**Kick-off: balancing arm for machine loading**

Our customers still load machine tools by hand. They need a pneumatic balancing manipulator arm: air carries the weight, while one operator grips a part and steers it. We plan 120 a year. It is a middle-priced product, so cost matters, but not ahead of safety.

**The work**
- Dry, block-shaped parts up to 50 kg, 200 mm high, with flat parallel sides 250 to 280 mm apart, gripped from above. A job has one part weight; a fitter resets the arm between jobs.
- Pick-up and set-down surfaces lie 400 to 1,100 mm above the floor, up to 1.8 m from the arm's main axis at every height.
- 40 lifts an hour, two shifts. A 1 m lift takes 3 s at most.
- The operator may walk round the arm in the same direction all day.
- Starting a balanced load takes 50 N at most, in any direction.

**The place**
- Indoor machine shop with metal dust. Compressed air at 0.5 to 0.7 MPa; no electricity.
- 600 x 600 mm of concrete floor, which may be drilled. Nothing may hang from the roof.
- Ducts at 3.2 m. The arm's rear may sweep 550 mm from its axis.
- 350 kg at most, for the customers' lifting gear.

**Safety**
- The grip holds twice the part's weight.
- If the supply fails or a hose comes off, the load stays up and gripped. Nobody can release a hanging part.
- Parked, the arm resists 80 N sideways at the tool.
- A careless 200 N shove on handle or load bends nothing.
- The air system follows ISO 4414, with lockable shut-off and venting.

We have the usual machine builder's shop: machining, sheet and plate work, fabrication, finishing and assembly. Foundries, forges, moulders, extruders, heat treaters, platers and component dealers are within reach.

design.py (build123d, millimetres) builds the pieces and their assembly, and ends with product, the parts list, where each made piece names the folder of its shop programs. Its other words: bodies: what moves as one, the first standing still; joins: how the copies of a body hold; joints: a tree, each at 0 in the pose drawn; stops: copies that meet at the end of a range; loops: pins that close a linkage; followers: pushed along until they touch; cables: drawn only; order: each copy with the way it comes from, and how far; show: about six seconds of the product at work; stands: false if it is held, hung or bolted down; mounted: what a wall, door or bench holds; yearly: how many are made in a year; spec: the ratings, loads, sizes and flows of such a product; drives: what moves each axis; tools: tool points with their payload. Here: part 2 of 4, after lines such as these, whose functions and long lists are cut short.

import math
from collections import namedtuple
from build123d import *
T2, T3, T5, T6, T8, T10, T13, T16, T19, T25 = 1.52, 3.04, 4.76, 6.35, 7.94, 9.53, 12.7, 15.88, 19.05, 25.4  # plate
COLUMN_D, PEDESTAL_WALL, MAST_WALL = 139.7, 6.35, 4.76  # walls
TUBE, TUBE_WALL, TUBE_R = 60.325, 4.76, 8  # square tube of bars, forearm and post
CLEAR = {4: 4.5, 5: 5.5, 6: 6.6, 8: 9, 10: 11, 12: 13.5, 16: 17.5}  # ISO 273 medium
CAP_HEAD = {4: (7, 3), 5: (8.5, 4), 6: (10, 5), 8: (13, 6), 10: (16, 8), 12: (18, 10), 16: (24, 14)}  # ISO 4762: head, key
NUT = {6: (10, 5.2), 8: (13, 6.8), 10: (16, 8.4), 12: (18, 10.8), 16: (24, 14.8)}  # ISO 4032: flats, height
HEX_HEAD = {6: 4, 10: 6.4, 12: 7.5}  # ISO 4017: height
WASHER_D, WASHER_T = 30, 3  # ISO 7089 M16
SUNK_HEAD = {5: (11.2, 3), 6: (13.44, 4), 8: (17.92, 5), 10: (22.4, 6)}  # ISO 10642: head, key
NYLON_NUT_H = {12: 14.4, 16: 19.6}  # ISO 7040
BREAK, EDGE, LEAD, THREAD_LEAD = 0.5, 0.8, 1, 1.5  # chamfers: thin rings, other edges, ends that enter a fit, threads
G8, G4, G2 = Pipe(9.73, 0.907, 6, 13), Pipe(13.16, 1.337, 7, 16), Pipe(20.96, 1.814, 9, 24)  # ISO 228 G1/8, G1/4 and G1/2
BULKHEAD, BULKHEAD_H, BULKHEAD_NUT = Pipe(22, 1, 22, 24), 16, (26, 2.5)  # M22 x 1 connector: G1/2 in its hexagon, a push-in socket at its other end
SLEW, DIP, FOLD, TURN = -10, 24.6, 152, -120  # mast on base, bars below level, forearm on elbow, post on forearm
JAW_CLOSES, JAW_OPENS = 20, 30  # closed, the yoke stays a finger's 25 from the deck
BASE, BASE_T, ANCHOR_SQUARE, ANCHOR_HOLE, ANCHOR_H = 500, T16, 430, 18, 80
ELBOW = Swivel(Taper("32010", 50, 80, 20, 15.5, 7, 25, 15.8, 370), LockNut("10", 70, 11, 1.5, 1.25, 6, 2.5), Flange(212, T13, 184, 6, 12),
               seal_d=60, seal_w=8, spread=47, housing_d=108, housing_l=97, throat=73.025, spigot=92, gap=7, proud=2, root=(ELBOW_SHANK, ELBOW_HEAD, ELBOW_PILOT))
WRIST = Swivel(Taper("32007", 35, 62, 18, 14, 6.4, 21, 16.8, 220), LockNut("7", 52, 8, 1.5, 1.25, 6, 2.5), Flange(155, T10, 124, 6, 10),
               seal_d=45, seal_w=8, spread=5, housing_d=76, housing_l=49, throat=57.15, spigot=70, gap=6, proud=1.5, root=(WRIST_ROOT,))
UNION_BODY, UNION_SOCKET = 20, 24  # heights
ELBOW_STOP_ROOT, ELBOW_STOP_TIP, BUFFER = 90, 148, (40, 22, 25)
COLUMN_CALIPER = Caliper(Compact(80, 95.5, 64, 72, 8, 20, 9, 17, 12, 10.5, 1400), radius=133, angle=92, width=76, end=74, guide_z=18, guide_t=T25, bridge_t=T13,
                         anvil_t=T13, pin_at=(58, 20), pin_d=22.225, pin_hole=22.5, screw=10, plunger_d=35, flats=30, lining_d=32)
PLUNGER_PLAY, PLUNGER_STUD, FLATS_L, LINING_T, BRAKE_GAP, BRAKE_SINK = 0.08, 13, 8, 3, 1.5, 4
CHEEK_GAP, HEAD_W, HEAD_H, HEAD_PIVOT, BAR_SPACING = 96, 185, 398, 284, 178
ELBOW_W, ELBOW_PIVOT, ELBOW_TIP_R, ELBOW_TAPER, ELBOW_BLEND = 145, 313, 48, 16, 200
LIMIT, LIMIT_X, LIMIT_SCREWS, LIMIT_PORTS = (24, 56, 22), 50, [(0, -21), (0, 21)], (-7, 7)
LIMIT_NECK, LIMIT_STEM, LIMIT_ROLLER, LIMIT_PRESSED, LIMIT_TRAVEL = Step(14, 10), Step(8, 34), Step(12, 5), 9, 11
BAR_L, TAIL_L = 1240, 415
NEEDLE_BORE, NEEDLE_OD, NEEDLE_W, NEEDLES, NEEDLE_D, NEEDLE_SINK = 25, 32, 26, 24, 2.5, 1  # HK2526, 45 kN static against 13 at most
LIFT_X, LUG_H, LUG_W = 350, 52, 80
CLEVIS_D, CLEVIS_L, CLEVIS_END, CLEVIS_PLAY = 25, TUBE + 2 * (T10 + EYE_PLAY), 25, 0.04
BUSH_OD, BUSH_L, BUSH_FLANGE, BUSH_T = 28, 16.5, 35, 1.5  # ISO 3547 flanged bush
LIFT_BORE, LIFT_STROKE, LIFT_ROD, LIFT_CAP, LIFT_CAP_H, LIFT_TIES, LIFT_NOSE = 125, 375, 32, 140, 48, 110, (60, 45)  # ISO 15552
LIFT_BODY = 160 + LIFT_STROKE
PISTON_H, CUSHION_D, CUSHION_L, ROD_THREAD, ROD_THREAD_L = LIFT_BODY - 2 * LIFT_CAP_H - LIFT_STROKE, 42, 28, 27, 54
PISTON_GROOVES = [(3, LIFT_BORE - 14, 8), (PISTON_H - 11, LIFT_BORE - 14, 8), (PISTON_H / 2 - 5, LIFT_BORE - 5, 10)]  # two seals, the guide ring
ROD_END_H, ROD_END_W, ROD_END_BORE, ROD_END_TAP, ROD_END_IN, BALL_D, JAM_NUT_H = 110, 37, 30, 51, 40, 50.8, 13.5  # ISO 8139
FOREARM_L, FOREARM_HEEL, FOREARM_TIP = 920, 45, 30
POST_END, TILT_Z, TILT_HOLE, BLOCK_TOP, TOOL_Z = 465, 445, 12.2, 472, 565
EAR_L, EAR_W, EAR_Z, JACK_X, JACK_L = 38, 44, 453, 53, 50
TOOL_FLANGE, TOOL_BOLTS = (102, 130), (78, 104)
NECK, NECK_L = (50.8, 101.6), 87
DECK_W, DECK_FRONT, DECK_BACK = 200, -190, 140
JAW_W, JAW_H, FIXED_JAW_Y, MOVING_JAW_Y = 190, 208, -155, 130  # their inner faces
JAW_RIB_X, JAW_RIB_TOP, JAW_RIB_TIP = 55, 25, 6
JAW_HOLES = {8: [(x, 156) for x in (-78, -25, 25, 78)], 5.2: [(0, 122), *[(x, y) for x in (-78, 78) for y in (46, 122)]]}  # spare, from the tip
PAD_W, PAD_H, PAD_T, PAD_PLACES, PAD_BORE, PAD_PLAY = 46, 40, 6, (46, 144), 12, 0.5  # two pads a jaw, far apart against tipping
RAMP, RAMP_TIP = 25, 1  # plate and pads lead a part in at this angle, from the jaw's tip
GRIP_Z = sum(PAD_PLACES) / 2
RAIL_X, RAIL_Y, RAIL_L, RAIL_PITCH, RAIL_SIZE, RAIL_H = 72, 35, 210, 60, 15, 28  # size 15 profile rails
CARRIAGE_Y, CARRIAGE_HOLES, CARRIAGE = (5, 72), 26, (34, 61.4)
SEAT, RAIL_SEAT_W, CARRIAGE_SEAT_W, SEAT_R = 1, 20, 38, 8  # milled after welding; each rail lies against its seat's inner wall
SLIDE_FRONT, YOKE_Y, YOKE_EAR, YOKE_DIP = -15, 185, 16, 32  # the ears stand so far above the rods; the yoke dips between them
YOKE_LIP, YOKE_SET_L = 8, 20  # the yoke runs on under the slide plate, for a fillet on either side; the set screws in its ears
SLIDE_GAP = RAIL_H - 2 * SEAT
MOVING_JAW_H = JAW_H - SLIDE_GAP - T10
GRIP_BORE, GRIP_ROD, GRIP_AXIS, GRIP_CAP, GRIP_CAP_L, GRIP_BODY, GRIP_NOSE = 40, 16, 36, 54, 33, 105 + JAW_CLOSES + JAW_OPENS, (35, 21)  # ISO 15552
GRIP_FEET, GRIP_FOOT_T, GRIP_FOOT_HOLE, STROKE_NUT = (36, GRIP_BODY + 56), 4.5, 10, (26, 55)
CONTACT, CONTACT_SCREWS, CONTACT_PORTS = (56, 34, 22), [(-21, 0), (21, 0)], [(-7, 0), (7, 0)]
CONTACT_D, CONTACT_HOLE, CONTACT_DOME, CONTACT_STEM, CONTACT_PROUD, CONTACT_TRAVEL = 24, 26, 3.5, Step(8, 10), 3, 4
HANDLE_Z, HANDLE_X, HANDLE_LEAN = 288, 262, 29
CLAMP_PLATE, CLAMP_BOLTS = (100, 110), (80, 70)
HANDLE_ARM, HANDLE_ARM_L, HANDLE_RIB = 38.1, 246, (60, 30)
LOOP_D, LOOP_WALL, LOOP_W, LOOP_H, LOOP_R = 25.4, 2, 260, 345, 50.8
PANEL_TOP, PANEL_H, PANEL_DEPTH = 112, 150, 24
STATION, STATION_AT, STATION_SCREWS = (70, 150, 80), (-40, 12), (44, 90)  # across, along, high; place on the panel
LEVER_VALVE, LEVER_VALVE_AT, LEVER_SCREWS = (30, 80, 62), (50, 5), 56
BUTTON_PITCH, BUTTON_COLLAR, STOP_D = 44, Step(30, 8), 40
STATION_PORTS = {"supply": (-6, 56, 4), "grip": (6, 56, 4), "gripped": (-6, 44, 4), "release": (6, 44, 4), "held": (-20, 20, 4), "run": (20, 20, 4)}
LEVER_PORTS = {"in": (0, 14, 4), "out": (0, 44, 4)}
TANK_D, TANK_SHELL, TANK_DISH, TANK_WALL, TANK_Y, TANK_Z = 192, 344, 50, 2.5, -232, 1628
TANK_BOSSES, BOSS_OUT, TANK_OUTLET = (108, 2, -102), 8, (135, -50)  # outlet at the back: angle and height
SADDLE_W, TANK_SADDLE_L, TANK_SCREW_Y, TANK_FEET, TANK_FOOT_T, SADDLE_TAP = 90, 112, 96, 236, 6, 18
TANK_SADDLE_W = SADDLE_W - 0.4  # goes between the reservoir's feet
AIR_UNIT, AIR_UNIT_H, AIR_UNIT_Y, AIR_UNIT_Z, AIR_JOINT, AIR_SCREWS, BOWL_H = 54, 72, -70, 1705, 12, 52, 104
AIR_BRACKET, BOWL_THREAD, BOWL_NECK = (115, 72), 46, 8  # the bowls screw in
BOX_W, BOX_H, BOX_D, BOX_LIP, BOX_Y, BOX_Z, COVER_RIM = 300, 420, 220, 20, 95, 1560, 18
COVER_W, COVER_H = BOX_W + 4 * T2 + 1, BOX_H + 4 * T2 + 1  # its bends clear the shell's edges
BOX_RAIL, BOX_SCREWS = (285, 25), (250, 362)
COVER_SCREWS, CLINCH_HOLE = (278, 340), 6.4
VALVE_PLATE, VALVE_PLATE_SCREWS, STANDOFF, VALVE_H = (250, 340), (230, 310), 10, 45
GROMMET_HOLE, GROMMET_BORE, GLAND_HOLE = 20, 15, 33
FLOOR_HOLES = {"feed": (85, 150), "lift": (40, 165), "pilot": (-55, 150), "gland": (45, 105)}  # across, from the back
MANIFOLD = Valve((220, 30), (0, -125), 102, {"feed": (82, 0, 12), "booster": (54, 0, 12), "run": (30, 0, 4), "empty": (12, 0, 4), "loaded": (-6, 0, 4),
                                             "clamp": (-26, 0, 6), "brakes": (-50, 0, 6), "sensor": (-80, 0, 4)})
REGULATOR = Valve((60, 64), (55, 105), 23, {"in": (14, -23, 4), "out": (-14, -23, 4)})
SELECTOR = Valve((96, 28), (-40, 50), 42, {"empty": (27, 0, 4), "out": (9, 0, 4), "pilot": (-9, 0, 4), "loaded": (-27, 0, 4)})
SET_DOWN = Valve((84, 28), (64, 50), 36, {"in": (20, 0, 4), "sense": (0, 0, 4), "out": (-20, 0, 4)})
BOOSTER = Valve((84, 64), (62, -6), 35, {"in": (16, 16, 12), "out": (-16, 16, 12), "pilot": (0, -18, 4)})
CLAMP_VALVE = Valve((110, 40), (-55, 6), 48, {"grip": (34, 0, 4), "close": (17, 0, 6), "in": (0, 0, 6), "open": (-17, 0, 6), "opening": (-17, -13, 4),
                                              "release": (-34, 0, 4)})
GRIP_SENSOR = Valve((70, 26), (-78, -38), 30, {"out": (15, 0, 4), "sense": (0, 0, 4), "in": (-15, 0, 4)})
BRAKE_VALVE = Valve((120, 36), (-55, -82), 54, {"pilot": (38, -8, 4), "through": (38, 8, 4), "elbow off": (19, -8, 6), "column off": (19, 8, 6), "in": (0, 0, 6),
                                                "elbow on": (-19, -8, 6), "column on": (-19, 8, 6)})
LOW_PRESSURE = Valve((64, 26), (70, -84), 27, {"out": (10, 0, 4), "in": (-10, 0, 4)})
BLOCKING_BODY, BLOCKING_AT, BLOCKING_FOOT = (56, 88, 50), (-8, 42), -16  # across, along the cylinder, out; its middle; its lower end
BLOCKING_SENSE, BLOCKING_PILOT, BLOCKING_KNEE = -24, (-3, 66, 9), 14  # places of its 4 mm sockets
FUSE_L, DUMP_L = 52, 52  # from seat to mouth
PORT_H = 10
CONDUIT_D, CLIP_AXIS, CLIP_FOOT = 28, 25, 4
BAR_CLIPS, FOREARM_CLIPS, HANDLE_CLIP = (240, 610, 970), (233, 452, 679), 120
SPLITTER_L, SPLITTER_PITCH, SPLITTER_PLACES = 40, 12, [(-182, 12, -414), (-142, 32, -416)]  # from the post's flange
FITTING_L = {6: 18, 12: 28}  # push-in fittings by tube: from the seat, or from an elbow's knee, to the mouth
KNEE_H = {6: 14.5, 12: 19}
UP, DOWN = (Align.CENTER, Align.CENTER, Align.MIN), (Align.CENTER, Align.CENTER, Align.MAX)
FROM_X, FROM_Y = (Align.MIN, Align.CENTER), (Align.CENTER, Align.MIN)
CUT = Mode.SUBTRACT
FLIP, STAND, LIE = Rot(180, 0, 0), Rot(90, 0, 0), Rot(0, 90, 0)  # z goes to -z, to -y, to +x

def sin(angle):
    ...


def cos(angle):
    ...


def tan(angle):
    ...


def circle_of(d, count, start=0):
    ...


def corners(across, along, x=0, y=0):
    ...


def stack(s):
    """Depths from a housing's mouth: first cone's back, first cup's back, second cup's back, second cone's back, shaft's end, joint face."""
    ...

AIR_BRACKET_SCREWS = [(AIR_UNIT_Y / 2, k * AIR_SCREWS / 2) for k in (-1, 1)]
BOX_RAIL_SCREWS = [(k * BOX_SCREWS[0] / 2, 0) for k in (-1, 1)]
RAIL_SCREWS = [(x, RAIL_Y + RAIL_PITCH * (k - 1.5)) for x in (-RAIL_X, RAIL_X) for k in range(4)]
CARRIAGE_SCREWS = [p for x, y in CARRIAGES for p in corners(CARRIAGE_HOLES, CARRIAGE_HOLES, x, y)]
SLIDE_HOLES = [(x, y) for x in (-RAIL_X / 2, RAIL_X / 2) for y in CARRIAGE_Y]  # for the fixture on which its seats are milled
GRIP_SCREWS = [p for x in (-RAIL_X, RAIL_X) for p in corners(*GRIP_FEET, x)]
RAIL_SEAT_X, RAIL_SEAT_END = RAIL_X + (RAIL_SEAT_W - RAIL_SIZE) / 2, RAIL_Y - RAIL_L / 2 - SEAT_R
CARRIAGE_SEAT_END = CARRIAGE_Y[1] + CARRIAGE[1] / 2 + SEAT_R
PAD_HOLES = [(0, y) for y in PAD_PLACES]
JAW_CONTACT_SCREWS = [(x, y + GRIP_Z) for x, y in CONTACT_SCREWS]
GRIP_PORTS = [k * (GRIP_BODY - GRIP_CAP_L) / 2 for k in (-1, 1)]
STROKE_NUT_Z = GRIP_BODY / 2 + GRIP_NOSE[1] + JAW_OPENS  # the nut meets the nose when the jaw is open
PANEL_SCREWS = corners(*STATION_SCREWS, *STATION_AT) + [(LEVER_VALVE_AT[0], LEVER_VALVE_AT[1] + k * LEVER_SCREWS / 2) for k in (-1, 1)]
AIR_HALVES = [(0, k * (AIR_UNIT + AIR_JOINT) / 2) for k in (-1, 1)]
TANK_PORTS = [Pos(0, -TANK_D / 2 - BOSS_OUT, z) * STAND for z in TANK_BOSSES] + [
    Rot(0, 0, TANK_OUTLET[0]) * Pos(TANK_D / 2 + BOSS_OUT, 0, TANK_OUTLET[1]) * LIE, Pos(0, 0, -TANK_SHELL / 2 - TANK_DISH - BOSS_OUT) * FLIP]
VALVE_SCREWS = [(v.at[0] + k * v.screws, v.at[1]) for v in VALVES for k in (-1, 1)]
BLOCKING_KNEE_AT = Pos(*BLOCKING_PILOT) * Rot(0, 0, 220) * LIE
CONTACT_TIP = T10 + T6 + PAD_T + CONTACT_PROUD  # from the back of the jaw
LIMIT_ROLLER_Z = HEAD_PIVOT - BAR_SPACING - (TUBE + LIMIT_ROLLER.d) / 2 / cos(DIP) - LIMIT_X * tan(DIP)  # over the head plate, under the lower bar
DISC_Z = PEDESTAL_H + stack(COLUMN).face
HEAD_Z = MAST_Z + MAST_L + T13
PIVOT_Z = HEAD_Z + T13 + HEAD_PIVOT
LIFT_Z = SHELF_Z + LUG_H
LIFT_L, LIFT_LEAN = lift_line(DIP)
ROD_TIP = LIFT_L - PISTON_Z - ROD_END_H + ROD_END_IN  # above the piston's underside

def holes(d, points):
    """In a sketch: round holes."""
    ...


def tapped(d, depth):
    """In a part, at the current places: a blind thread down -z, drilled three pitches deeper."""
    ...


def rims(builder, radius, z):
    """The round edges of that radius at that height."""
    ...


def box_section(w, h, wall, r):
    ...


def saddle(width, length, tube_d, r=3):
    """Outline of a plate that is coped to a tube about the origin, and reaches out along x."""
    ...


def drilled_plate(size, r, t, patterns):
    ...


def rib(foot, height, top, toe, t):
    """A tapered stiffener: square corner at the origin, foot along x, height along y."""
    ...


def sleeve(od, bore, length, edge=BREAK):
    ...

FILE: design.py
def make_jack_plate():
    return drilled_plate((TUBE + 2 * EAR_L, TUBE - 4), 8, T10, {})


def make_tool_flange():
    return drilled_plate(TOOL_FLANGE, 8, T10, {CLEAR[8]: corners(*TOOL_BOLTS), 20: [(0, 0)]})


# ================================================================ clamp
def make_neck():
    with BuildPart() as neck:
        extrude(box_section(*NECK, TUBE_WALL, TUBE_R), amount=NECK_L)
    return neck.part


def seats(x, width, closed, opening):
    """Outline of two shallow seats at -x and +x, which run along y from their closed end out over the plate's edge."""
    with BuildSketch() as outline:
        with Locations((-x, opening), (x, opening)):
            RectangleRounded(width, 2 * abs(opening - closed), SEAT_R)
    return outline.sketch


def make_deck():
    with BuildPart() as deck:
        with BuildSketch():
            with Locations((0, DECK_FRONT)):
                RectangleRounded(DECK_W, DECK_BACK - DECK_FRONT, 4, align=FROM_Y)
            holes(CLEAR[5], RAIL_SCREWS)
            holes(8, GRIP_SCREWS)  # tapped
        extrude(amount=T10)
        extrude(seats(RAIL_SEAT_X, RAIL_SEAT_W, RAIL_SEAT_END, DECK_BACK), amount=SEAT, mode=CUT)
    return deck.part


def jaw(height):
    with BuildPart() as plate:
        with BuildSketch() as outline:
            Rectangle(JAW_W, height, align=FROM_Y)
            fillet(outline.vertices().group_by(Axis.Y)[0], 2)
            for d, points in JAW_HOLES.items():
                holes(d, points)
            holes(5, PAD_HOLES)  # tapped
        extrude(amount=T10)
    return plate.part


def make_fixed_jaw():
    return jaw(JAW_H)


def make_moving_jaw():
    with BuildPart() as plate:
        add(jaw(MOVING_JAW_H))
        with Locations((0, GRIP_Z, T10)):
            Hole(CONTACT_HOLE / 2)
        with Locations(*[(*p, T10) for p in JAW_CONTACT_SCREWS]):
            Hole(2)  # tapped M4
    return plate.part


def make_fixed_jaw_rib():
    return rib(JAW_RIB_TOP, JAW_H, JAW_RIB_TIP, 20, T10)


def make_moving_jaw_rib():
    return rib(JAW_RIB_TOP, MOVING_JAW_H, JAW_RIB_TIP, 20, T10)


def make_pad_plate():
    top, ramp_end = PAD_PLACES[1] + PAD_H / 2, RAMP_TIP + (T10 - RAMP_TIP) / tan(RAMP)
    with BuildPart() as plate:  # y runs up from the jaw's tip
        with BuildSketch(Plane.YZ):
            Polygon((RAMP_TIP, 0), (top, 0), (top, T10), (ramp_end, T10), (RAMP_TIP, RAMP_TIP), align=None)
            with Locations(*[(y - PAD_H / 2, T6) for y in PAD_PLACES]):  # each pad bears on the lower wall of its seat
                Rectangle(PAD_H + PAD_PLAY, T10, align=(Align.MIN, Align.MIN), mode=CUT)
        extrude(amount=PAD_W / 2, both=True)
        with Locations((0, GRIP_Z, T10)):
            Hole(CONTACT_HOLE / 2)
        with Locations(*[(*p, T6) for p in PAD_HOLES]):
            CounterSinkHole(CLEAR[5] / 2, SUNK_HEAD[5][0] / 2, counter_sink_angle=90)  # ISO 10642 M5
    return plate.part


def pad_section():
    """The rubber strip, bevelled down to the plate's face."""
    sunk = T10 - T6
    return [(-PAD_H / 2, 0), (PAD_H / 2, 0), (PAD_H / 2, PAD_T), ((PAD_T - sunk) / tan(RAMP) - PAD_H / 2, PAD_T), (-PAD_H / 2, sunk)]


def make_jaw_pad():
    with BuildPart() as pad:
        with BuildSketch(Plane.YZ):
            Polygon(*pad_section(), align=None)
        extrude(amount=PAD_W / 2, both=True)
        Hole(PAD_BORE / 2)
    return pad.part


def make_slide_plate():
    with BuildPart() as plate:
        with BuildSketch() as outline:
            with Locations((0, SLIDE_FRONT)):
                Rectangle(DECK_W, YOKE_Y - SLIDE_FRONT, align=FROM_Y)
            fillet(outline.vertices().group_by(Axis.Y)[0], 4)
            holes(CLEAR[4], CARRIAGE_SCREWS)
            holes(CLEAR[6], SLIDE_HOLES)
        extrude(amount=T10)
        extrude(Plane.XY.offset(T10 - SEAT) * seats(RAIL_X, CARRIAGE_SEAT_W, CARRIAGE_SEAT_END, SLIDE_FRONT), amount=SEAT, mode=CUT)
    return plate.part


def make_yoke():
    foot = GRIP_AXIS + SLIDE_GAP + 2 * T10 + YOKE_LIP
    with BuildPart() as yoke:
        with BuildSketch() as outline:
            with Locations((0, -foot)):
                Rectangle(DECK_W, foot + YOKE_EAR, align=FROM_Y)
            with Locations((0, YOKE_EAR - YOKE_DIP)):
                Rectangle(2 * (RAIL_X - YOKE_EAR - 4), YOKE_DIP, align=FROM_Y, mode=CUT)
            fillet(outline.vertices().filter_by(lambda v: v.Y > 1 - foot), 12)
            holes(CLEAR[12], [(-RAIL_X, 0), (RAIL_X, 0)])
        extrude(amount=T10)
        with Locations(*[Pos(k * RAIL_X, 0, T10 / 2) * Rot(0, 90 * k, 0) for k in (-1, 1)]):
            Cylinder(2.5, DECK_W / 2 - RAIL_X, align=UP, mode=CUT)  # tapped M5
    return yoke.part


# ================================================================ handle
def make_handle_clamp_plate():
    return drilled_plate(CLAMP_PLATE, 5, T10, {CLEAR[8]: corners(*CLAMP_BOLTS)})


def make_handle_arm():
    with BuildPart() as arm:
        extrude(box_section(HANDLE_ARM, HANDLE_ARM, TUBE_WALL, TUBE_R), amount=HANDLE_ARM_L)
        with Locations(Pos(0, 0, HANDLE_CLIP) * LIE):
            Cylinder(2, HANDLE_ARM, align=UP, mode=CUT)  # tapped M4
    return arm.part


def make_handle_rib():
    return rib(*HANDLE_RIB, 6, 6, T6)


def make_handle_loop():
    half = LOOP_W / 2
    with BuildPart() as loop:
        with BuildLine() as path:
            FilletPolyline((HANDLE_ARM / 2, 0), (half, 0), (half, -LOOP_H), (-half, -LOOP_H), (-half, 0), (-HANDLE_ARM / 2, 0), radius=LOOP_R)
        with BuildSketch(Plane.YZ.offset(HANDLE_ARM / 2)):
            Circle(LOOP_D / 2)
            Circle(LOOP_D / 2 - LOOP_WALL, mode=CUT)
        sweep(path=path.line)
    return loop.part


def channel(width, depth, t, lip=0):
    """Section of a folded sheet on the x axis, open upward; the inside radius is one thickness."""
    with BuildSketch(Plane.XZ) as section:
        tall = depth if lip else 2 * depth
        RectangleRounded(width, tall, 2 * t, align=FROM_Y)
        with Locations((0, t)):
            RectangleRounded(width - 2 * t, tall - 2 * t, t, align=FROM_Y, mode=CUT)
        with Locations((0, depth - 2 * t if lip else depth)):
            Rectangle(width - 2 * lip, depth, align=FROM_Y, mode=CUT)
    return section.sketch


def make_handle_panel():
    with BuildPart() as panel:
        extrude(channel(LOOP_W + T3, PANEL_DEPTH, T3), amount=PANEL_H / 2, both=True)
        with Locations(*PANEL_SCREWS):
            Hole(CLEAR[5] / 2)
    return panel.part


# ================================================================ mounts on the mast, and the control box
def make_reservoir_saddle():
    with BuildPart() as block:
        extrude(saddle(TANK_SADDLE_W, TANK_SADDLE_L, COLUMN_D), amount=T19)
        with Locations(*sides(Pos(TANK_SCREW_Y, 0, T19 / 2), TANK_SADDLE_W / 2)):
            tapped(8, SADDLE_TAP)
    return block.part


def make_air_unit_bracket():
    return drilled_plate(AIR_BRACKET, 5, T6, {6: AIR_BRACKET_SCREWS})  # tapped


def make_box_saddle():
    with BuildPart() as plate:
        extrude(saddle(SADDLE_W, BOX_Y - T6, COLUMN_D, 0), amount=T10)
    return plate.part


def make_box_rail():
    return drilled_plate(BOX_RAIL, 3, T6, {6: BOX_RAIL_SCREWS})  # tapped


def make_box_shell():
    with BuildPart() as shell:
        extrude(channel(BOX_W, BOX_D, T2, BOX_LIP), amount=BOX_H / 2 - T2, both=True)
        with Locations(*corners(*BOX_SCREWS), *corners(*VALVE_PLATE_SCREWS)):
            Cylinder(CLEAR[6] / 2, T2, align=UP, mode=CUT)
        with Locations(*[(*p, BOX_D) for p in corners(*COVER_SCREWS)]):
            Cylinder(CLINCH_HOLE / 2, T2, align=DOWN, mode=CUT)
    return shell.part


def box_end(openings):
    with BuildPart() as end:
        with BuildSketch():
            RectangleRounded(BOX_W, BOX_D, 2 * T2, align=FROM_Y)
            for name, at in openings.items():
                holes(GLAND_HOLE if name == "gland" else GROMMET_HOLE, [at])
        extrude(amount=T2)
    return end.part


def make_box_roof():
    return box_end({})


def make_box_floor():
    return box_end(FLOOR_HOLES)


def make_box_cover():
    with BuildPart() as cover:
        extrude(channel(COVER_W, COVER_RIM, T2), amount=COVER_H / 2 - 3 * T2, both=True)
        extrude(Rot(0, 0, 90) * channel(COVER_H, COVER_RIM, T2), amount=COVER_W / 2 - 3 * T2, both=True)
        with Locations(*corners(*COVER_SCREWS)):
            Hole(CLEAR[6] / 2)
    return cover.part


def make_valve_plate():
    return drilled_plate(VALVE_PLATE, 5, T6, {CLEAR[6]: corners(*VALVE_PLATE_SCREWS), 4: VALVE_SCREWS})  # tapped M4


# ================================================================ bought: fasteners
def hexagon(flats, height):
    """A hexagon on z = 0, its corners turned off at about 38 degrees."""
    drop = min(flats * 0.062, 0.3 * height)
    with BuildPart() as blank:
        with BuildSketch():
            RegularPolygon(flats / 2, 6, major_radius=False)
        extrude(amount=height)
        with BuildSketch(Plane.XZ):
            Polygon((0, 0), (flats / 2, 0), (flats * 0.58, drop), (flats * 0.58, height - drop), (flats / 2, height), (0, height), align=None)
        revolve(axis=Axis.Z, mode=Mode.INTERSECT)
    return blank.part


def socket(key, depth):
    with BuildPart() as punch:
        with BuildSketch():
            RegularPolygon(key / 2, 6, major_radius=False)
        extrude(amount=-depth)
    return punch.part


def shank(d, length):
    with BuildPart() as body:
        Cylinder(d / 2, length, align=DOWN)
        chamfer(rims(body, d / 2, -length), 0.6)
    return body.part


def make_cap_screw(d, length):
    head, key = CAP_HEAD[d]
    with BuildPart() as screw:
        Cylinder(head / 2, d, align=UP)
        chamfer(rims(screw, head / 2, d), d / 12)
        add(shank(d, length))
        add(Pos(0, 0, d) * socket(key, 0.55 * d), mode=CUT)
    return screw.part


def make_countersunk_screw(d, length):
    head, key = SUNK_HEAD[d]
    with BuildPart() as screw:
        add(shank(d, length))
        Cone(d / 2, head / 2, (head - d) / 2, align=DOWN)
        add(socket(key, 0.4 * d), mode=CUT)
    return screw.part


def make_set_screw(d, length):
    with BuildPart() as screw:
        add(shank(d, length))
        add(socket(d / 2, 0.6 * d), mode=CUT)
    return screw.part


def make_hex_bolt(d, length):
    with BuildPart() as bolt:
        add(hexagon(NUT[d][0], HEX_HEAD[d]))
        add(shank(d, length))
    return bolt.part


def make_nut(d, flats=None, height=None):
    with BuildPart() as nut:
        add(hexagon(flats or NUT[d][0], height or NUT[d][1]))
        Hole(d / 2)
    return nut.part


def make_nylon_nut(d):
    flats, height = NUT[d]
    with BuildPart() as nut:
        add(hexagon(flats, height))
        with Locations((0, 0, height)):
            Cone(0.47 * flats, 0.4 * flats, NYLON_NUT_H[d] - height, align=UP)
        Hole(d / 2)
    return nut.part


def make_washer():
    return sleeve(WASHER_D, 17, WASHER_T, 0)


def make_anchor():
    with BuildPart() as stud:  # as it stands out of the floor
        Cylinder(8, ANCHOR_H - 10, align=UP)
        chamfer(rims(stud, 8, ANCHOR_H - 10), 1.5)
        add(Pos(0, 0, ANCHOR_H) * socket(11, 10))
    return stud.part


def make_dowel(d, length):
    with BuildPart() as pin:
        Cylinder(d / 2, length, align=UP)
        chamfer(pin.edges().filter_by(GeomType.CIRCLE), d / 10)
    return pin.part


def make_clinch_nut():
    with BuildPart() as nut:
        Cylinder(4.35, 2, align=UP)
        Cylinder(CLINCH_HOLE / 2, 0.9, align=DOWN)
        Hole(2.5)
    return nut.part


def make_standoff():
    return sleeve(12, 6.4, STANDOFF, 0)


# ================================================================ bought: bearings and seals
def taper_geometry(b):
    """A roller's half taper and lean, its distance from the apex of the cones, and the height of that apex."""
    pitch_r = (b.bore + b.od) / 4
    half = math.degrees(b.roller / 2 / pitch_r * sin(b.angle)) / (1 + b.roller / 2 / pitch_r)
    lean = b.angle - half
    reach = pitch_r / sin(lean)
    return half, lean, reach, 0.47 * b.width - reach * cos(lean)


def make_taper_cup(b):
    apex, slope = taper_geometry(b)[3], sin(b.angle) / cos(b.angle)
    with BuildPart() as cup:
        Cylinder(b.od / 2, b.cup, align=UP)
        fillet(rims(cup, b.od / 2, 0), 1.2)
        Cone(0.04 - apex * slope, 0.04 + (b.cup - apex) * slope, b.cup, align=UP, mode=CUT)
    return cup.part


def make_taper_cone(b):
    half, lean, reach, apex = taper_geometry(b)
    slope, taper, long = sin(lean - half) / cos(lean - half), sin(half) / cos(half), 0.66 * b.width
    low, high = 0.13 * b.width, 0.81 * b.width  # the raceway lies between two ribs
    r_low, r_high = (low - apex) * slope + 0.1, (high - apex) * slope + 0.1
    small_rib, large_rib = r_low + 0.12 * b.roller, r_high + 0.35 * b.roller
    with BuildPart() as cone:
        with BuildSketch(Plane.XZ):
            Polygon((b.bore / 2, 0), (small_rib, 0), (small_rib, low), (r_low, low), (r_high, high), (large_rib, high), (large_rib, b.width), (b.bore / 2, b.width), align=None)
        revolve(axis=Axis.Z)
        fillet(rims(cone, b.bore / 2, b.width), 1.2)
        with Locations(*[Rot(0, 0, 360 * (k + 0.5) / b.rollers) * Pos(0, 0, apex) * Rot(0, lean, 0) * Pos(0, 0, reach) for k in range(b.rollers)]):
            Cone((reach - long / 2) * taper, (reach + long / 2) * taper, long)
    return cone.part


def make_lip_seal(s):
    r, h, w = s.seal_d / 2, (s.bearing.od - s.seal_d) / 2, s.seal_w
    case = [(0.93, 0), (1, 0.1), (1, 0.9), (0.93, 1), (0.76, 1), (0.72, 0.95), (0.72, 0.28)]
    lip = [(0.3, 0.28), (0.25, 0.42), (0.4, 0.6), (0.4, 0.8), (0.3, 0.95), (0.23, 0.95), (0, 0.72), (0.2, 0.28), (0.22, 0)]
    with BuildPart() as seal:
        with BuildSketch(Plane.XZ):
            Polygon(*[(r + a * h, b * w) for a, b in case], *[(r + a * w, b * w) for a, b in lip], align=None)
        revolve(axis=Axis.Z)
    return seal.part


def make_lock_nut(s):
    with BuildPart() as nut:
        Cylinder(s.nut.d / 2, s.nut.height, align=UP)
        chamfer(rims(nut, s.nut.d / 2, 0), 3)
        Hole(s.bearing.bore / 2)
        with PolarLocations(s.nut.d / 2, 4):
            Box(5, s.nut.tab, s.nut.height, align=UP, mode=CUT)
    return nut.part


def make_tab_washer(s):
    with BuildPart() as washer:  # as sold: one outer tab is bent into the nut at assembly
        with BuildSketch():
            Circle(s.nut.d / 2 - 3)
            with PolarLocations(s.nut.d / 2 - 3, 13):
                Rectangle(7, s.nut.tab - 1)
            Circle(s.bearing.bore / 2 + 0.1, mode=CUT)
            with Locations((s.bearing.bore / 2 - s.nut.tab_in, 0)):
                Rectangle(s.nut.tab_in + 1, s.nut.tab - 0.1, align=FROM_X)
        extrude(amount=s.nut.washer)
    return washer.part


def make_needle_bearing():
    with BuildPart() as bearing:
        add(sleeve(NEEDLE_OD, NEEDLE_BORE + 0.6, NEEDLE_W, 0))  # the drawn cup
        chamfer(rims(bearing, NEEDLE_OD / 2, 0) + rims(bearing, NEEDLE_OD / 2, NEEDLE_W), BREAK)
        with Locations((0, 0, NEEDLE_W / 2)):
            Cylinder(NEEDLE_BORE / 2 + NEEDLE_D - 0.1, NEEDLE_W - 2.4, mode=CUT)
            with PolarLocations((NEEDLE_BORE + NEEDLE_D) / 2 + 0.01, NEEDLES):
                Cylinder(NEEDLE_D / 2, NEEDLE_W - 4)
    return bearing.part


def make_buffer():
    with BuildPart() as pad:
        Box(*BUFFER, align=UP)
        chamfer(pad.edges().group_by(Axis.Z)[-1], 1)
    return pad.part


def make_flanged_bush():
    with BuildPart() as bush:
        Cylinder(BUSH_FLANGE / 2, BUSH_T, align=UP)
        Cylinder(BUSH_OD / 2, BUSH_L - BUSH_T, align=DOWN)
        Hole(CLEVIS_D / 2 + 0.02)
    return bush.part


def make_rod_end():
    with BuildPart() as body:
        Cylinder(35, 25, rotation=(90, 0, 0))
        fillet(body.edges().filter_by(GeomType.CIRCLE), 3)
        with Locations((0, 0, -ROD_END_H)):
            Cylinder(20, ROD_END_H - 30, align=UP)
            add(hexagon(41, 15))
            Cylinder(ROD_THREAD / 2, ROD_END_TAP, align=UP, mode=CUT)
        Sphere(BALL_D / 2 + 0.03, mode=CUT)
    return body.part


def make_rod_end_ball():
    with BuildPart() as ball:
        Sphere(BALL_D / 2)
        Box(BALL_D, BALL_D, ROD_END_W, mode=Mode.INTERSECT)
        Hole(ROD_END_BORE / 2)
    return ball.part


def rail_bar(length, play=0):
    w, waist, h = RAIL_SIZE / 2 + play, 5.5 + play, RAIL_SIZE
    side = [(w, 0), (w, 0.45 * h), (waist, 0.58 * h), (waist, 0.68 * h), (w, 0.8 * h), (w, h + play)]
    with BuildPart() as rail:
        with BuildSketch(Plane.XZ):
            Polygon(*side, *[(-x, z) for x, z in side[::-1]], align=None)
        extrude(amount=length / 2, both=True)
    return rail.part


def make_rail():
    with BuildPart() as rail:
        add(rail_bar(RAIL_L))
        with GridLocations(0, RAIL_PITCH, 1, 4):
            Cylinder(2.5, 8, align=UP, mode=CUT)  # tapped from the seat
    return rail.part


def make_carriage():
    with BuildPart() as block:
        with Locations((0, 0, RAIL_H)):
            Box(CARRIAGE[0], 39.4, RAIL_H - 4.3, align=DOWN)
        with Locations((0, 0, RAIL_H - 1)):
            Box(CARRIAGE[0] - 1, CARRIAGE[1], RAIL_H - 5.3, align=DOWN)  # end caps
        add(rail_bar(62, 0.15), mode=CUT)
        with Locations(*[(*p, RAIL_H) for p in corners(CARRIAGE_HOLES, CARRIAGE_HOLES)]):
            Cylinder(2, 6, align=DOWN, mode=CUT)
    return block.part


# ================================================================ bought: cylinders
def lift_cap():
    """The part that both end caps share: the barrel seats on z = 0, the cap lies below."""
    with BuildPart() as cap:
        with BuildSketch():
            RectangleRounded(LIFT_CAP, LIFT_CAP, 8)
        extrude(amount=-LIFT_CAP_H)
        Cylinder(CUSHION_D / 2 + 1, CUSHION_L + 6, align=DOWN, mode=CUT)
        with Locations(*corners(LIFT_TIES, LIFT_TIES)):
            Hole(6)  # sleeve nuts: the tie rods from within, M12 screws from outside
    return cap.part


def make_lift_rear_cap():
    with BuildPart() as cap:
        add(lift_cap())
        with Locations(Pos(0, 0, -LIFT_CAP_H / 2) * STAND):
            Cylinder(G2.d / 2, LIFT_CAP, align=DOWN, mode=CUT)
    return cap.part


def make_lift_front_cap():
    nose_d, nose_h = LIFT_NOSE
    with BuildPart() as cap:
        add(Rot(0, 180, 0) * make_lift_rear_cap())
        with Locations((0, 0, LIFT_CAP_H)):
            Cylinder(nose_d / 2, nose_h, align=UP)
        chamfer(rims(cap, nose_d / 2, LIFT_CAP_H + nose_h), 3)
        Hole(LIFT_ROD / 2 + 4)
    return cap.part


def make_lift_barrel():
    return sleeve(LIFT_BORE + 8, LIFT_BORE, LIFT_BODY - 2 * LIFT_CAP_H, 0)


def make_lift_tie_rod():
    return make_dowel(12, LIFT_BODY - LIFT_CAP_H)


def make_lift_rod_bush():
    return sleeve(LIFT_ROD + 8, LIFT_ROD + 0.1, LIFT_NOSE[1])


def make_lift_rod_seal():
    return sleeve(LIFT_ROD + 8, LIFT_ROD, 8, 1.5)


def make_lift_piston():
    with BuildPart() as piston:
        Cylinder(LIFT_BORE / 2 - 0.5, PISTON_H, align=UP)
        with Locations((0, 0, -CUSHION_L)):
            Cylinder(CUSHION_D / 2, PISTON_H + 2 * CUSHION_L, align=UP)  # cushion sleeves
        chamfer(rims(piston, CUSHION_D / 2, -CUSHION_L) + rims(piston, CUSHION_D / 2, PISTON_H + CUSHION_L), 2)
        for z, d, width in PISTON_GROOVES:
            add(Pos(0, 0, z) * sleeve(LIFT_BORE, d, width, 0), mode=CUT)
        Hole(ROD_THREAD / 2)
    return piston.part


def make_lift_piston_seal():
    return sleeve(LIFT_BORE, *PISTON_GROOVES[0][1:], 1.5)


def make_lift_guide_ring():
    return sleeve(LIFT_BORE - 0.1, *PISTON_GROOVES[2][1:], 0)


def make_lift_rod():
    tip, shoulder = ROD_TIP, PISTON_H + CUSHION_L
    with BuildPart() as rod:
        with Locations((0, 0, -CUSHION_L)):
            Cylinder(ROD_THREAD / 2, tip + CUSHION_L, align=UP)
        with Locations((0, 0, shoulder)):
            Cylinder(LIFT_ROD / 2, tip - ROD_THREAD_L - shoulder, align=UP)
        chamfer(rims(rod, ROD_THREAD / 2, tip), 1.5)
    return rod.part


def make_brake_cylinder(b):
    with BuildPart() as body:  # the rod leaves downward at z = 0
        with BuildSketch():
            RectangleRounded(b.body, b.body, 6)
            holes(CLEAR[b.screw], corners(b.holes, b.holes))
            with Locations(*corners(b.body, b.body / 4)):
                Rectangle(8, 5, mode=CUT)  # sensor grooves
        extrude(amount=b.length)
        with Locations(*[(*p, b.length) for p in corners(b.holes, b.holes)]):
            Hole(CAP_HEAD[b.screw][0] / 2 + 0.5, BRAKE_SINK)
        Cylinder(b.rod / 2 + 0.05, b.length - 10, align=UP, mode=CUT)
        with Locations((0, 0, b.length / 2)):
            Cylinder(b.bore / 2, b.length - 2 * (b.port + 6), mode=CUT)
        for z, way in ((b.port, 1), (b.length - b.port, -1)):
            with Locations(Pos(0, b.body / 2, z) * STAND):
                Cylinder(G8.d / 2, 12, align=UP, mode=CUT)
            with Locations((0, b.bore / 2 - 2.5, z + 4 * way)):
                Cylinder(1.5, 8, mode=CUT)
    return body.part


def make_brake_piston(b):
    top = b.length - b.port - 6
    with BuildPart() as rod:
        with Locations((0, 0, -b.rod_out)):
            Cylinder(b.rod / 2, b.rod_out + top, align=UP)
            Cylinder(b.thread / 2, PLUNGER_STUD + 3, align=UP, mode=CUT)
            with Locations(*[(0, k * (b.flats + b.rod) / 2) for k in (-1, 1)]):
                Box(b.rod, b.rod, 6, align=UP, mode=CUT)  # spanner flats
        with Locations((0, 0, top)):
            Cylinder(b.bore / 2 - 0.05, top - b.port - 16, align=DOWN)
    return rod.part


def make_brake_lining(c):
    with BuildPart() as pad:
        Cylinder(c.lining_d / 2, LINING_T, align=UP)
    return pad.part


def make_grip_cylinder_frame():
    with BuildPart() as frame:  # caps, tie rods and feet; the axis runs along z, and y is up
        for end in (Pos(), Rot(0, 180, 0)):
            with BuildSketch(Plane(end).offset(GRIP_BODY / 2)):
                RectangleRounded(GRIP_CAP, GRIP_CAP, 5)
            extrude(amount=-GRIP_CAP_L)
            with Locations(end * Pos(0, -GRIP_AXIS, GRIP_BODY / 2 - GRIP_FOOT_T)):
                Box(GRIP_CAP, GRIP_AXIS, GRIP_FOOT_T, align=(Align.CENTER, Align.MIN, Align.MIN))
                Box(GRIP_CAP, GRIP_FOOT_T, GRIP_FOOT_T + 37, align=(Align.CENTER, Align.MIN, Align.MIN))
        with Locations(*corners(38, 38)):
            Cylinder(3, GRIP_BODY)
        Hole(GRIP_NOSE[0] / 2)
        with Locations(*[Pos(x, -GRIP_AXIS, z) * STAND for x, z in corners(*GRIP_FEET)]):
            Cylinder(GRIP_FOOT_HOLE / 2, GRIP_FOOT_T, align=DOWN, mode=CUT)
        with Locations(*[Pos(0, 0, z) * STAND for z in GRIP_PORTS]):
            Cylinder(G4.d / 2, GRIP_CAP, align=DOWN, mode=CUT)
    return frame.part


def make_grip_cylinder_barrel():
    inside = GRIP_BODY - 2 * GRIP_CAP_L
    with BuildPart() as barrel:
        Cylinder(GRIP_NOSE[0] / 2, GRIP_BODY + 2 * GRIP_NOSE[1])
        chamfer(barrel.edges().filter_by(GeomType.CIRCLE), 2)
        Cylinder(GRIP_BORE / 2 + 2.5, inside)
        Cylinder(GRIP_BORE / 2, inside - 6, mode=CUT)
        Cylinder(GRIP_ROD / 2 + 3, GRIP_BODY - 8, mode=CUT)
        Hole(GRIP_ROD / 2 + 0.05)
        with Locations(*[Pos(0, 0, z) * STAND for z in GRIP_PORTS]):
            Cylinder(3, GRIP_CAP, align=DOWN, mode=CUT)
    return barrel.part


def make_grip_cylinder_rod():
    room = GRIP_BODY - 2 * GRIP_CAP_L - 6
    with BuildPart() as rod:  # +z toward the stroke nut
        with Locations((0, 0, STROKE_NUT_Z + STROKE_NUT[1] - 4)):
            Cylinder(6, STROKE_NUT_Z + STROKE_NUT[1] + YOKE_Y + 16, align=DOWN)
        with Locations((0, 0, STROKE_NUT_Z)):
            Cylinder(GRIP_ROD / 2, STROKE_NUT_Z + YOKE_Y - 12, align=DOWN)
        with Locations((0, 0, room / 2 - JAW_CLOSES)):
            Cylinder(GRIP_BORE / 2 - 0.05, room - JAW_CLOSES - JAW_OPENS - 1, align=DOWN)
    return rod.part


def make_stroke_nut():
    return sleeve(STROKE_NUT[0], 12, STROKE_NUT[1], 2)


# ================================================================ bought: reservoir, valves and fittings
def tank_body(inset):
    r = TANK_D / 2 - inset
    with BuildPart() as body:
        with BuildSketch(Plane.XZ):
            Rectangle(2 * r, TANK_SHELL)
            with Locations((0, TANK_SHELL / 2), (0, -TANK_SHELL / 2)):
                Ellipse(r, TANK_DISH - inset)
            Rectangle(TANK_D, 3 * TANK_SHELL, align=(Align.MAX, Align.CENTER), mode=CUT)
        revolve(axis=Axis.Z)
    return body.part

def make_reservoir():
    with BuildPart() as tank:
        add(tank_body(0))
        with Locations((0, 0, TANK_SHELL / 2 - 4), (0, 0, 4 - TANK_SHELL / 2)):
            Torus(TANK_D / 2 - 1.5, 3)  # girth seams
        with Locations(*TANK_PORTS):
            Cylinder(16, BOSS_OUT + 4, align=DOWN)
        for x, z in corners(SADDLE_W + TANK_FOOT_T, TANK_FEET):
            with Locations((x, -TANK_Y - TANK_SCREW_Y, z)):
                with Locations((0, 14, 0)):
                    Box(TANK_FOOT_T, 72, 36, align=(Align.CENTER, Align.MAX, Align.CENTER))
                Cylinder(CLEAR[8] / 2, TANK_FOOT_T, rotation=(0, 90, 0), mode=CUT)
        add(tank_body(TANK_WALL), mode=CUT)
        with Locations(*TANK_PORTS):
            Cylinder(G2.d / 2, 20, align=DOWN, mode=CUT)
    return tank.part


def nipple(pipe):
    with BuildPart() as stud:
        add(shank(pipe.d, pipe.length))
        add(hexagon(pipe.flats, pipe.length - 1))
    return stud.part


def make_straight_fitting(pipe, tube):
    with BuildPart() as fitting:
        add(nipple(pipe))
        Cylinder(tube / 2 + 3, FITTING_L[tube], align=UP)
        Hole(tube / 3)
        with Locations((0, 0, FITTING_L[tube])):
            Cylinder(tube / 2 + 0.1, tube + 6, align=DOWN, mode=CUT)
    return fitting.part


def make_elbow_fitting(pipe, tube):
    r, knee = tube / 2 + 3.5, KNEE_H[tube]
    with BuildPart() as fitting:  # the tube leaves along +x
        add(nipple(pipe))
        Cylinder(r - 0.5, knee, align=UP)
        with Locations(Pos(-r, 0, knee) * LIE):
            Cylinder(r, r + FITTING_L[tube] - 3, align=UP)
        fillet(fitting.faces().filter_by(Axis.X).filter_by(lambda f: abs(f.center().X + r) < 0.01).edges(), 0.4)
        with Locations(Pos(0, 0, knee) * LIE):
            Cylinder(r - 1.5, FITTING_L[tube], align=UP)  # release collar
            Cylinder(tube / 2 + 0.1, FITTING_L[tube], align=UP, mode=CUT)
        with Locations((0, 0, knee)):
            Cylinder(tube / 3, knee + pipe.length, align=DOWN, mode=CUT)
    return fitting.part


def make_tube_splitter():
    with BuildPart() as splitter:  # one tube enters at z = 0, two leave at the other end
        Cylinder(6.5, SPLITTER_L / 2, align=UP)
        with BuildSketch(Plane.XY.offset(0.4 * SPLITTER_L)):
            SlotCenterToCenter(SPLITTER_PITCH, 13.5)
        extrude(amount=0.6 * SPLITTER_L)
        Cylinder(3, 0.55 * SPLITTER_L, align=UP, mode=CUT)
        with Locations(*[(k * SPLITTER_PITCH / 2, 0, SPLITTER_L) for k in (-1, 1)]):
            Cylinder(3, 0.55 * SPLITTER_L, align=DOWN, mode=CUT)
        with Locations((0, 0, SPLITTER_L / 2)):
            Box(SPLITTER_PITCH, 4, 3, mode=CUT)
    return splitter.part


def make_inlet_plug():
    with BuildPart() as plug:  # ISO 6150 B
        add(nipple(G2))
        Cylinder(7, 36, align=UP)
        add(Pos(0, 0, 22) * sleeve(16, 11, 5, 0), mode=CUT)
        Hole(4)
    return plug.part


def make_bulkhead():
    with BuildPart() as connector:
        add(hexagon(BULKHEAD.flats, BULKHEAD_H))
        add(shank(BULKHEAD.d, BULKHEAD.length))
        Hole(4.5)
        with Locations((0, 0, BULKHEAD_H)):
            Cylinder(G2.d / 2, G2.length + 2, align=DOWN, mode=CUT)
        with Locations((0, 0, -BULKHEAD.length)):
            Cylinder(6.1, 18, align=UP, mode=CUT)
    return connector.part


def make_union_body():
    with BuildPart() as body:
        add(nipple(G2))
        Cylinder(11, UNION_BODY, align=UP)
        Hole(4)
        with Locations((0, 0, UNION_BODY)):
            Hole(7, 12)
    return body.part


def make_union_socket():
    with BuildPart() as socket_end:
        Cylinder(9.5, UNION_SOCKET, align=UP)
        Cylinder(6.97, 11, align=DOWN)
        Hole(4)
        with Locations((0, 0, UNION_SOCKET)):
            Hole(6.1, 18)
    return socket_end.part


def make_relief_valve():
    with BuildPart() as valve:
        add(nipple(G2))
        Cylinder(13, 40, align=UP)
        with Locations((0, 0, 30)):
            add(hexagon(38, 30))
        with Locations((0, 0, 58)):
            Cylinder(22, 30, align=UP)
        fillet(rims(valve, 22, 88), 4)
        with Locations(*[(*p, 88) for p in circle_of(27, 6)]):
            Hole(2.5, 12)  # blow-off holes
    return valve.part


def make_screw_plug():
    with BuildPart() as plug:
        add(shank(G2.d, G2.length))
        Cylinder(13, 4, align=UP)
        add(Pos(0, 0, 4) * socket(10, 7.5), mode=CUT)
    return plug.part


def make_drain():
    with BuildPart() as cock:
        add(nipple(G2))
        Cylinder(5, 14, align=UP)
        with Locations((0, 0, 10)):
            Box(22, 4, 6, align=UP)
    return cock.part


def make_silencer():
    with BuildPart() as silencer:
        add(nipple(G2))
        Cone(10, 8, 30, align=UP)
        with Locations((0, 0, 24)):
            Cylinder(6, 40, align=DOWN, mode=CUT)
    return silencer.part


def push_in(tube, length):
    """In a part, at the current places: a push-in socket that stands up z."""
    Cylinder(tube / 2 + 3, length, align=UP)
    Cylinder(tube / 2 + 0.1, length, align=UP, mode=CUT)


def make_blocking_valve():
    (w, length, depth), (x, out) = BLOCKING_BODY, BLOCKING_AT
    with BuildPart() as valve:  # y runs along the cylinder
        add(nipple(G2))
        Cylinder(10, out, align=UP)
        with BuildSketch(Plane.XZ.offset(-BLOCKING_FOOT)):
            with Locations((x, out)):
                RectangleRounded(w, depth, 8)
        extrude(amount=-length)
        with Locations(Pos(x, BLOCKING_FOOT + length, out) * STAND):
            Cylinder(14, 36, align=DOWN)  # pilot piston
            Cylinder(2.5, 48, align=DOWN)  # manual bleed
        with Locations(Pos(*BLOCKING_PILOT) * Pos(0, 0, -6)):
            Cylinder(6, out - depth / 2 - BLOCKING_PILOT[2] + 6, align=UP)
        with Locations(BLOCKING_KNEE_AT):
            push_in(4, BLOCKING_KNEE)
        with Locations(Pos(BLOCKING_SENSE, BLOCKING_FOOT, out) * STAND):
            push_in(4, PORT_H)
        with Locations(Pos(0, BLOCKING_FOOT, out) * STAND):
            Cylinder(G2.d / 2, G2.length + 2, align=DOWN, mode=CUT)
            Cylinder(4, -BLOCKING_FOOT, align=DOWN, mode=CUT)
        with Locations((0, 0, out + 6)):
            Cylinder(4.5, out + 6 + G2.length, align=DOWN, mode=CUT)
    return valve.part


def make_air_fuse():
    with BuildPart() as fuse:
        add(nipple(G2))
        Cylinder(11, FUSE_L, align=UP)
        Hole(4.5)
        with Locations((0, 0, FUSE_L)):
            Hole(6.1, 18)
    return fuse.part


def make_dump_valve():
    with BuildPart() as valve:
        add(nipple(G2))
        with BuildSketch(Plane.XY.offset(DUMP_L)):
            RectangleRounded(40, 40, 5)
        extrude(amount=G2.length - 1 - DUMP_L)
        with Locations(Pos(0, 0, DUMP_L - 22) * LIE):
            Cylinder(16, 30, align=DOWN)
            Box(36, 8, 44, align=DOWN)  # knob
            Cone(12, 7, 38, align=UP)  # exhaust silencer
        with Locations(Pos(-37, 0, DUMP_L - 12) * STAND):
            Cylinder(4, 8, mode=CUT)  # for a padlock
        Hole(5)
        with Locations((0, 0, DUMP_L)):
            Hole(G2.d / 2, G2.length + 2)
    return valve.part


def make_air_unit_body():
    with BuildPart() as body:  # air flows toward -y
        with BuildSketch(Plane.XY.offset(-AIR_UNIT_H / 2)):
            with Locations(*AIR_HALVES):
                RectangleRounded(AIR_UNIT, AIR_UNIT, 6)
            Rectangle(AIR_UNIT, AIR_JOINT + 12)
        extrude(amount=AIR_UNIT_H)
        with Locations((*AIR_HALVES[0], AIR_UNIT_H / 2)):
            Cylinder(19, 30, align=UP)  # the regulator's knob
            with PolarLocations(20, 12):
                with Locations((0, 0, 10)):
                    Cylinder(2.5, 20, align=UP, mode=CUT)
        with Locations(STAND):
            Hole(G2.d / 2)
        with Locations(*[(*p, -AIR_UNIT_H / 2) for p in AIR_HALVES]):
            Cylinder(BOWL_THREAD / 2, BOWL_NECK + 1, align=UP, mode=CUT)
            Cylinder(6, AIR_UNIT_H / 2, align=UP, mode=CUT)
        with Locations(Pos(AIR_UNIT / 2, AIR_HALVES[0][1], 0) * LIE):
            Cylinder(G8.d / 2, AIR_UNIT / 2, align=DOWN, mode=CUT)  # the gauge's port
        with Locations(*[Pos(0, 0, k * AIR_SCREWS / 2) * LIE for k in (-1, 1)]):
            Hole(CLEAR[6] / 2)
    return body.part


def make_air_unit_bowl():
    with BuildPart() as bowl:
        with BuildSketch():
            RectangleRounded(AIR_UNIT, AIR_UNIT, 10)
        extrude(amount=-BOWL_H)
        fillet(bowl.edges().group_by(Axis.Z)[0], 4)
        Cylinder(BOWL_THREAD / 2, BOWL_NECK, align=UP)
        with Locations((0, 0, BOWL_NECK)):
            Cylinder(20, BOWL_NECK + BOWL_H - 6, align=DOWN, mode=CUT)
        with Locations((0, 0, -BOWL_H)):
            Cylinder(7, 11, align=DOWN)  # drain
        with Locations((0, 0, -26), (0, 0, -68)):  # sight slots in the guard
            with PolarLocations(AIR_UNIT / 2, 4):
                Box(8, 6, 30, mode=CUT)
    return bowl.part


def make_gauge():
    with BuildPart() as gauge:
        add(shank(G8.d, G8.length))
        Cylinder(8, 8, align=UP)
        with Locations((0, 0, 6)):
            Cylinder(21, 18, align=UP)
        chamfer(rims(gauge, 21, 24), 1.5)
        with Locations((0, 0, 24)):
            Cylinder(18, 1.5, align=DOWN, mode=CUT)
    return gauge.part


def valve_block(v):
    with BuildPart() as block:
        with BuildSketch():
            RectangleRounded(*v.size, 3)
            holes(CLEAR[4], [(-v.screws, 0), (v.screws, 0)])
        extrude(amount=VALVE_H)
        for x, y, tube in v.ports.values():
            with Locations((x, y, VALVE_H + PORT_H)):
                Cylinder(tube / 2 + 3, PORT_H, align=DOWN)
                Cylinder(tube / 2 + 0.1, PORT_H + 8, align=DOWN, mode=CUT)
    return block.part


def make_manifold():
    with BuildPart() as block:
        add(valve_block(MANIFOLD))
        with Locations(Pos(0, 0, VALVE_H - 12) * LIE):
            Cylinder(6, 2 * MANIFOLD.screws - 16, mode=CUT)
    return block.part


def make_regulator():
    with BuildPart() as valve:
        add(valve_block(REGULATOR))
        with Locations(Pos(0, REGULATOR.size[1] / 2, VALVE_H / 2) * STAND):
            Cylinder(19, 16, align=DOWN)  # spring case
            Cylinder(13, 38, align=DOWN)  # knob
        add(Pos(0, 14, VALVE_H) * make_gauge())
    return valve.part


def make_selector():
    return valve_block(SELECTOR)


def make_booster():
    with BuildPart() as valve:
        add(valve_block(BOOSTER))
        with Locations(Pos(0, -BOOSTER.size[1] / 2, VALVE_H / 2) * STAND):
            Cone(10, 8, 22, align=UP)  # exhaust silencer
    return valve.part


def make_clamp_valve():
    return valve_block(CLAMP_VALVE)


def make_low_pressure_valve():
    return valve_block(LOW_PRESSURE)


def make_set_down_valve():
    return valve_block(SET_DOWN)


def make_grip_sensor():
    return valve_block(GRIP_SENSOR)


def make_brake_valve():
    return valve_block(BRAKE_VALVE)


def make_contact_valve():
    with BuildPart() as valve:  # its button stands out of the seat, at z = 0
        add(drilled_plate(CONTACT[:2], 2, CONTACT[2], {CLEAR[4]: CONTACT_SCREWS}))
        Cylinder(CONTACT_STEM.d / 2 + 0.05, CONTACT_STEM.length + CONTACT_TRAVEL, align=UP, mode=CUT)
        with Locations(*[(*p, CONTACT[2]) for p in CONTACT_PORTS]):
            push_in(4, PORT_H)
    return valve.part


def dome(d, height, rim):
    """A round button on z = 0, with a domed top."""
    with BuildPart() as button:
        with BuildSketch(Plane.XZ):
            with BuildLine():
                TangentArc((0, rim + height), (d / 2, rim), tangent=(1, 0))
                Polyline((d / 2, rim), (d / 2, 0), (0, 0), (0, rim + height))
            make_face()
        revolve(axis=Axis.Z)
    return button.part


def make_contact_button():
    rim = 6
    with BuildPart() as button:
        add(Pos(0, 0, rim + CONTACT_DOME - CONTACT_TIP) * FLIP * dome(CONTACT_D, CONTACT_DOME, rim))
        with Locations((0, 0, CONTACT_STEM.length)):
            Cylinder(CONTACT_STEM.d / 2, CONTACT_STEM.length + CONTACT_TIP - rim, align=DOWN)
    return button.part


def make_limit_valve():
    with BuildPart() as valve:
        add(drilled_plate(LIMIT[:2], 2, LIMIT[2], {CLEAR[4]: LIMIT_SCREWS}))
        Cylinder(LIMIT_NECK.d / 2, LIMIT[2] + LIMIT_NECK.length, align=UP)
        with Locations((0, 0, LIMIT_ROLLER_Z - LIMIT_STEM.length + LIMIT_PRESSED - LIMIT_TRAVEL)):
            Cylinder(LIMIT_STEM.d / 2 + 0.05, LIMIT_STEM.length, align=UP, mode=CUT)
        with Locations(*[Pos(-LIMIT[0] / 2, y, LIMIT[2] / 2) * Rot(0, -90, 0) for y in LIMIT_PORTS]):
            push_in(4, PORT_H)
    return valve.part


def make_limit_plunger():
    with BuildPart() as plunger:  # about its roller's axis
        Cylinder(LIMIT_STEM.d / 2, LIMIT_STEM.length, align=DOWN)
        with Locations(STAND):
            Cylinder(LIMIT_ROLLER.d / 2, LIMIT_ROLLER.length)
    return plunger.part


def end_ports(size, ports):
    """In a part: push-in sockets in the upper end of a valve on the handle."""
    for x, z, tube in ports.values():
        with Locations(Pos(x, size[1] / 2 + PORT_H, z) * STAND):
            Cylinder(tube / 2 + 3, PORT_H, align=UP)
            Cylinder(tube / 2 + 0.1, PORT_H + 8, align=UP, mode=CUT)


def make_button_station():
    with BuildPart() as box:
        Box(*STATION, align=UP)
        fillet(box.edges().filter_by(Axis.Z), 6)
        with Locations(*[(0, BUTTON_PITCH * k, STATION[2]) for k in (-1, 0, 1)]):
            Cylinder(BUTTON_COLLAR.d / 2, BUTTON_COLLAR.length, align=UP)
            Cylinder(11, BUTTON_COLLAR.length, align=UP, mode=CUT)
        with Locations(*[(0, BUTTON_PITCH * k, STATION[2]) for k in (0, 1)]):  # release and grip, sunk in their collars
            Cylinder(10.5, BUTTON_COLLAR.length - 1, align=UP)
        with Locations(*corners(*STATION_SCREWS)):
            Cylinder(2.5, 12, align=UP, mode=CUT)
        end_ports(STATION, STATION_PORTS)
    return box.part


def make_stop_button():
    stem = BUTTON_COLLAR.length + 6
    with BuildPart() as button:
        Cylinder(11, stem, align=UP)
        add(Pos(0, 0, stem) * dome(STOP_D, 5, 5))
    return button.part


def make_lever_valve():
    with BuildPart() as valve:
        Box(*LEVER_VALVE, align=UP)
        chamfer(valve.edges().filter_by(Axis.Z), 2)
        with Locations((0, 0, LEVER_VALVE[2])):
            Cylinder(12, 12, align=UP)
            Cylinder(4, 40, align=UP)
        with Locations((0, 0, LEVER_VALVE[2] + 44)):
            Sphere(10)
        with GridLocations(0, LEVER_SCREWS, 1, 2):
            Cylinder(2.5, 12, align=UP, mode=CUT)
        end_ports(LEVER_VALVE, LEVER_PORTS)
    return valve.part


def make_grommet(wall, barb):
    with BuildPart() as ring:
        Cylinder(GROMMET_HOLE / 2, wall, align=UP)
        Cylinder(GROMMET_HOLE / 2 + barb, 2, align=DOWN)
        with Locations((0, 0, wall)):
            Cylinder(GROMMET_HOLE / 2 + 2.5, 2, align=UP)
        Hole(GROMMET_BORE / 2)
    return ring.part


def make_conduit_gland():
    with BuildPart() as gland:
        add(shank(32, 10))
        add(hexagon(40, 9))
        Cylinder(19, 32, align=UP)
        Hole(13)
        with Locations((0, 0, 32)):
            Cylinder(CONDUIT_D / 2 + 0.3, 24, align=DOWN, mode=CUT)
    return gland.part


def make_conduit_clip():
    with BuildPart() as clip:  # the conduit runs along x and snaps in from above
        with BuildSketch(Plane.YZ):
            Rectangle(26, CLIP_AXIS, align=FROM_Y)
            with Locations((0, CLIP_AXIS)):
                Circle(CONDUIT_D / 2 + 4.5)
                Circle(CONDUIT_D / 2 + 0.5, mode=CUT)
                Rectangle(20, CONDUIT_D, align=FROM_Y, mode=CUT)
        extrude(amount=11, both=True)
        with Locations((0, 0, CLIP_AXIS)):
            CounterBoreHole(CLEAR[4] / 2, 5, CLIP_AXIS - CLIP_FOOT)
    return clip.part


def make_tube_plug():
    inside = HANDLE_ARM - 2 * TUBE_WALL + 0.06  # ribs grip the tube
    with BuildPart() as plug:
        with BuildSketch():
            RectangleRounded(HANDLE_ARM, HANDLE_ARM, TUBE_R)
        extrude(amount=4)
        extrude(box_section(inside, inside, 1.5, TUBE_R - TUBE_WALL + 0.2), amount=-12)
    return plug.part


def at(frame, points, z=0, turn=Pos()):
    """A place at each point of a pattern, at one height."""
    return [frame * Pos(x, y, z) * turn for x, y in points]


def sides(frame, y):
    """Two places at -y and +y, with z pointing outward."""
    return [frame * Pos(0, -y, 0) * STAND, frame * Pos(0, y, 0) * Rot(-90, 0, 0)]


def pair(frame, gap, t):
    """Two upright plates of thickness t with a gap between them."""
    return [frame * Pos(0, -gap / 2, 0) * STAND, frame * Pos(0, gap / 2 + t, 0) * STAND]


def cups(mouth, s):
    return [mouth * Pos(0, 0, stack(s).cup) * FLIP, mouth * Pos(0, 0, stack(s).far_cup)]


FLOOR = Pos()
ARM = Rot(0, 0, SLEW)
COLUMN_MOUTH = Pos(0, 0, DISC_Z) * FLIP
HEAD = ARM * Pos(0, 0, HEAD_Z + T13)
LIMIT_VALVE = HEAD * Pos(LIMIT_X, 0, 0)
UPPER = ARM * Pos(0, 0, PIVOT_Z) * Rot(0, DIP, 0)
LOWER = ARM * Pos(0, 0, PIVOT_Z - BAR_SPACING) * Rot(0, DIP, 0)
FORK = UPPER * Pos(-TAIL_L, 0, 0)
CLEVIS = ARM * Pos(-LIFT_X, 0, LIFT_Z)
LIFT = CLEVIS * Rot(0, LIFT_LEAN, 0)
KNUCKLE = ARM * Pos(BAR_L * cos(DIP), 0, PIVOT_Z - BAR_L * sin(DIP) - ELBOW_PIVOT)  # on the elbow head's flange
ELBOW_MOUTH = KNUCKLE * Pos(0, 0, -T13 - stack(ELBOW).face)
SPINDLE = ELBOW_MOUTH * Rot(0, 0, FOLD)
ELBOW_DISC = SPINDLE * Pos(0, 0, -ELBOW.gap - T13)  # on the disc
FORE = ELBOW_DISC * Pos(0, 0, -T8 - T16 - TUBE / 2)
TIP = FORE * Pos(FOREARM_L, 0, -TUBE / 2)
WRIST_MOUTH = TIP * Pos(0, 0, -2 * T10 - WRIST.gap) * FLIP
POST = WRIST_MOUTH * FLIP * Pos(0, 0, -stack(WRIST).face) * Rot(0, 0, TURN)
TILT = POST * Pos(0, 0, -TILT_Z)
TOOL = POST * Pos(0, 0, -TOOL_Z)
DECK = TOOL * Pos(0, 0, -T10 - NECK_L)
SLIDE = DECK * Pos(0, 0, -2 * T10 - SLIDE_GAP)  # under the slide plate
JAWS = [DECK * Pos(0, FIXED_JAW_Y, -T10 - JAW_H) * Rot(0, 0, 180) * STAND, DECK * Pos(0, MOVING_JAW_Y, -T10 - JAW_H) * STAND]  # on their inner faces
GRIPS = [DECK * Pos(x, 0, GRIP_AXIS) * STAND for x in (-RAIL_X, RAIL_X)]
BRACKET = POST * Pos(-TUBE / 2, 0, -HANDLE_Z) * Rot(0, 0, -90) * STAND  # z along the handle's arm, y up
LOOP = POST * Pos(-HANDLE_X, 0, -HANDLE_Z) * Rot(0, HANDLE_LEAN, 0) * Rot(0, 0, -90) * STAND  # z toward the operator
PANEL = LOOP * Pos(0, -PANEL_TOP - PANEL_H / 2, -LOOP_D / 2 - PANEL_DEPTH)
COLUMN_BRAKE = ARM * Rot(0, 0, COLUMN_CALIPER.angle) * Pos(COLUMN_CALIPER.radius, 0, DISC_Z + T8)
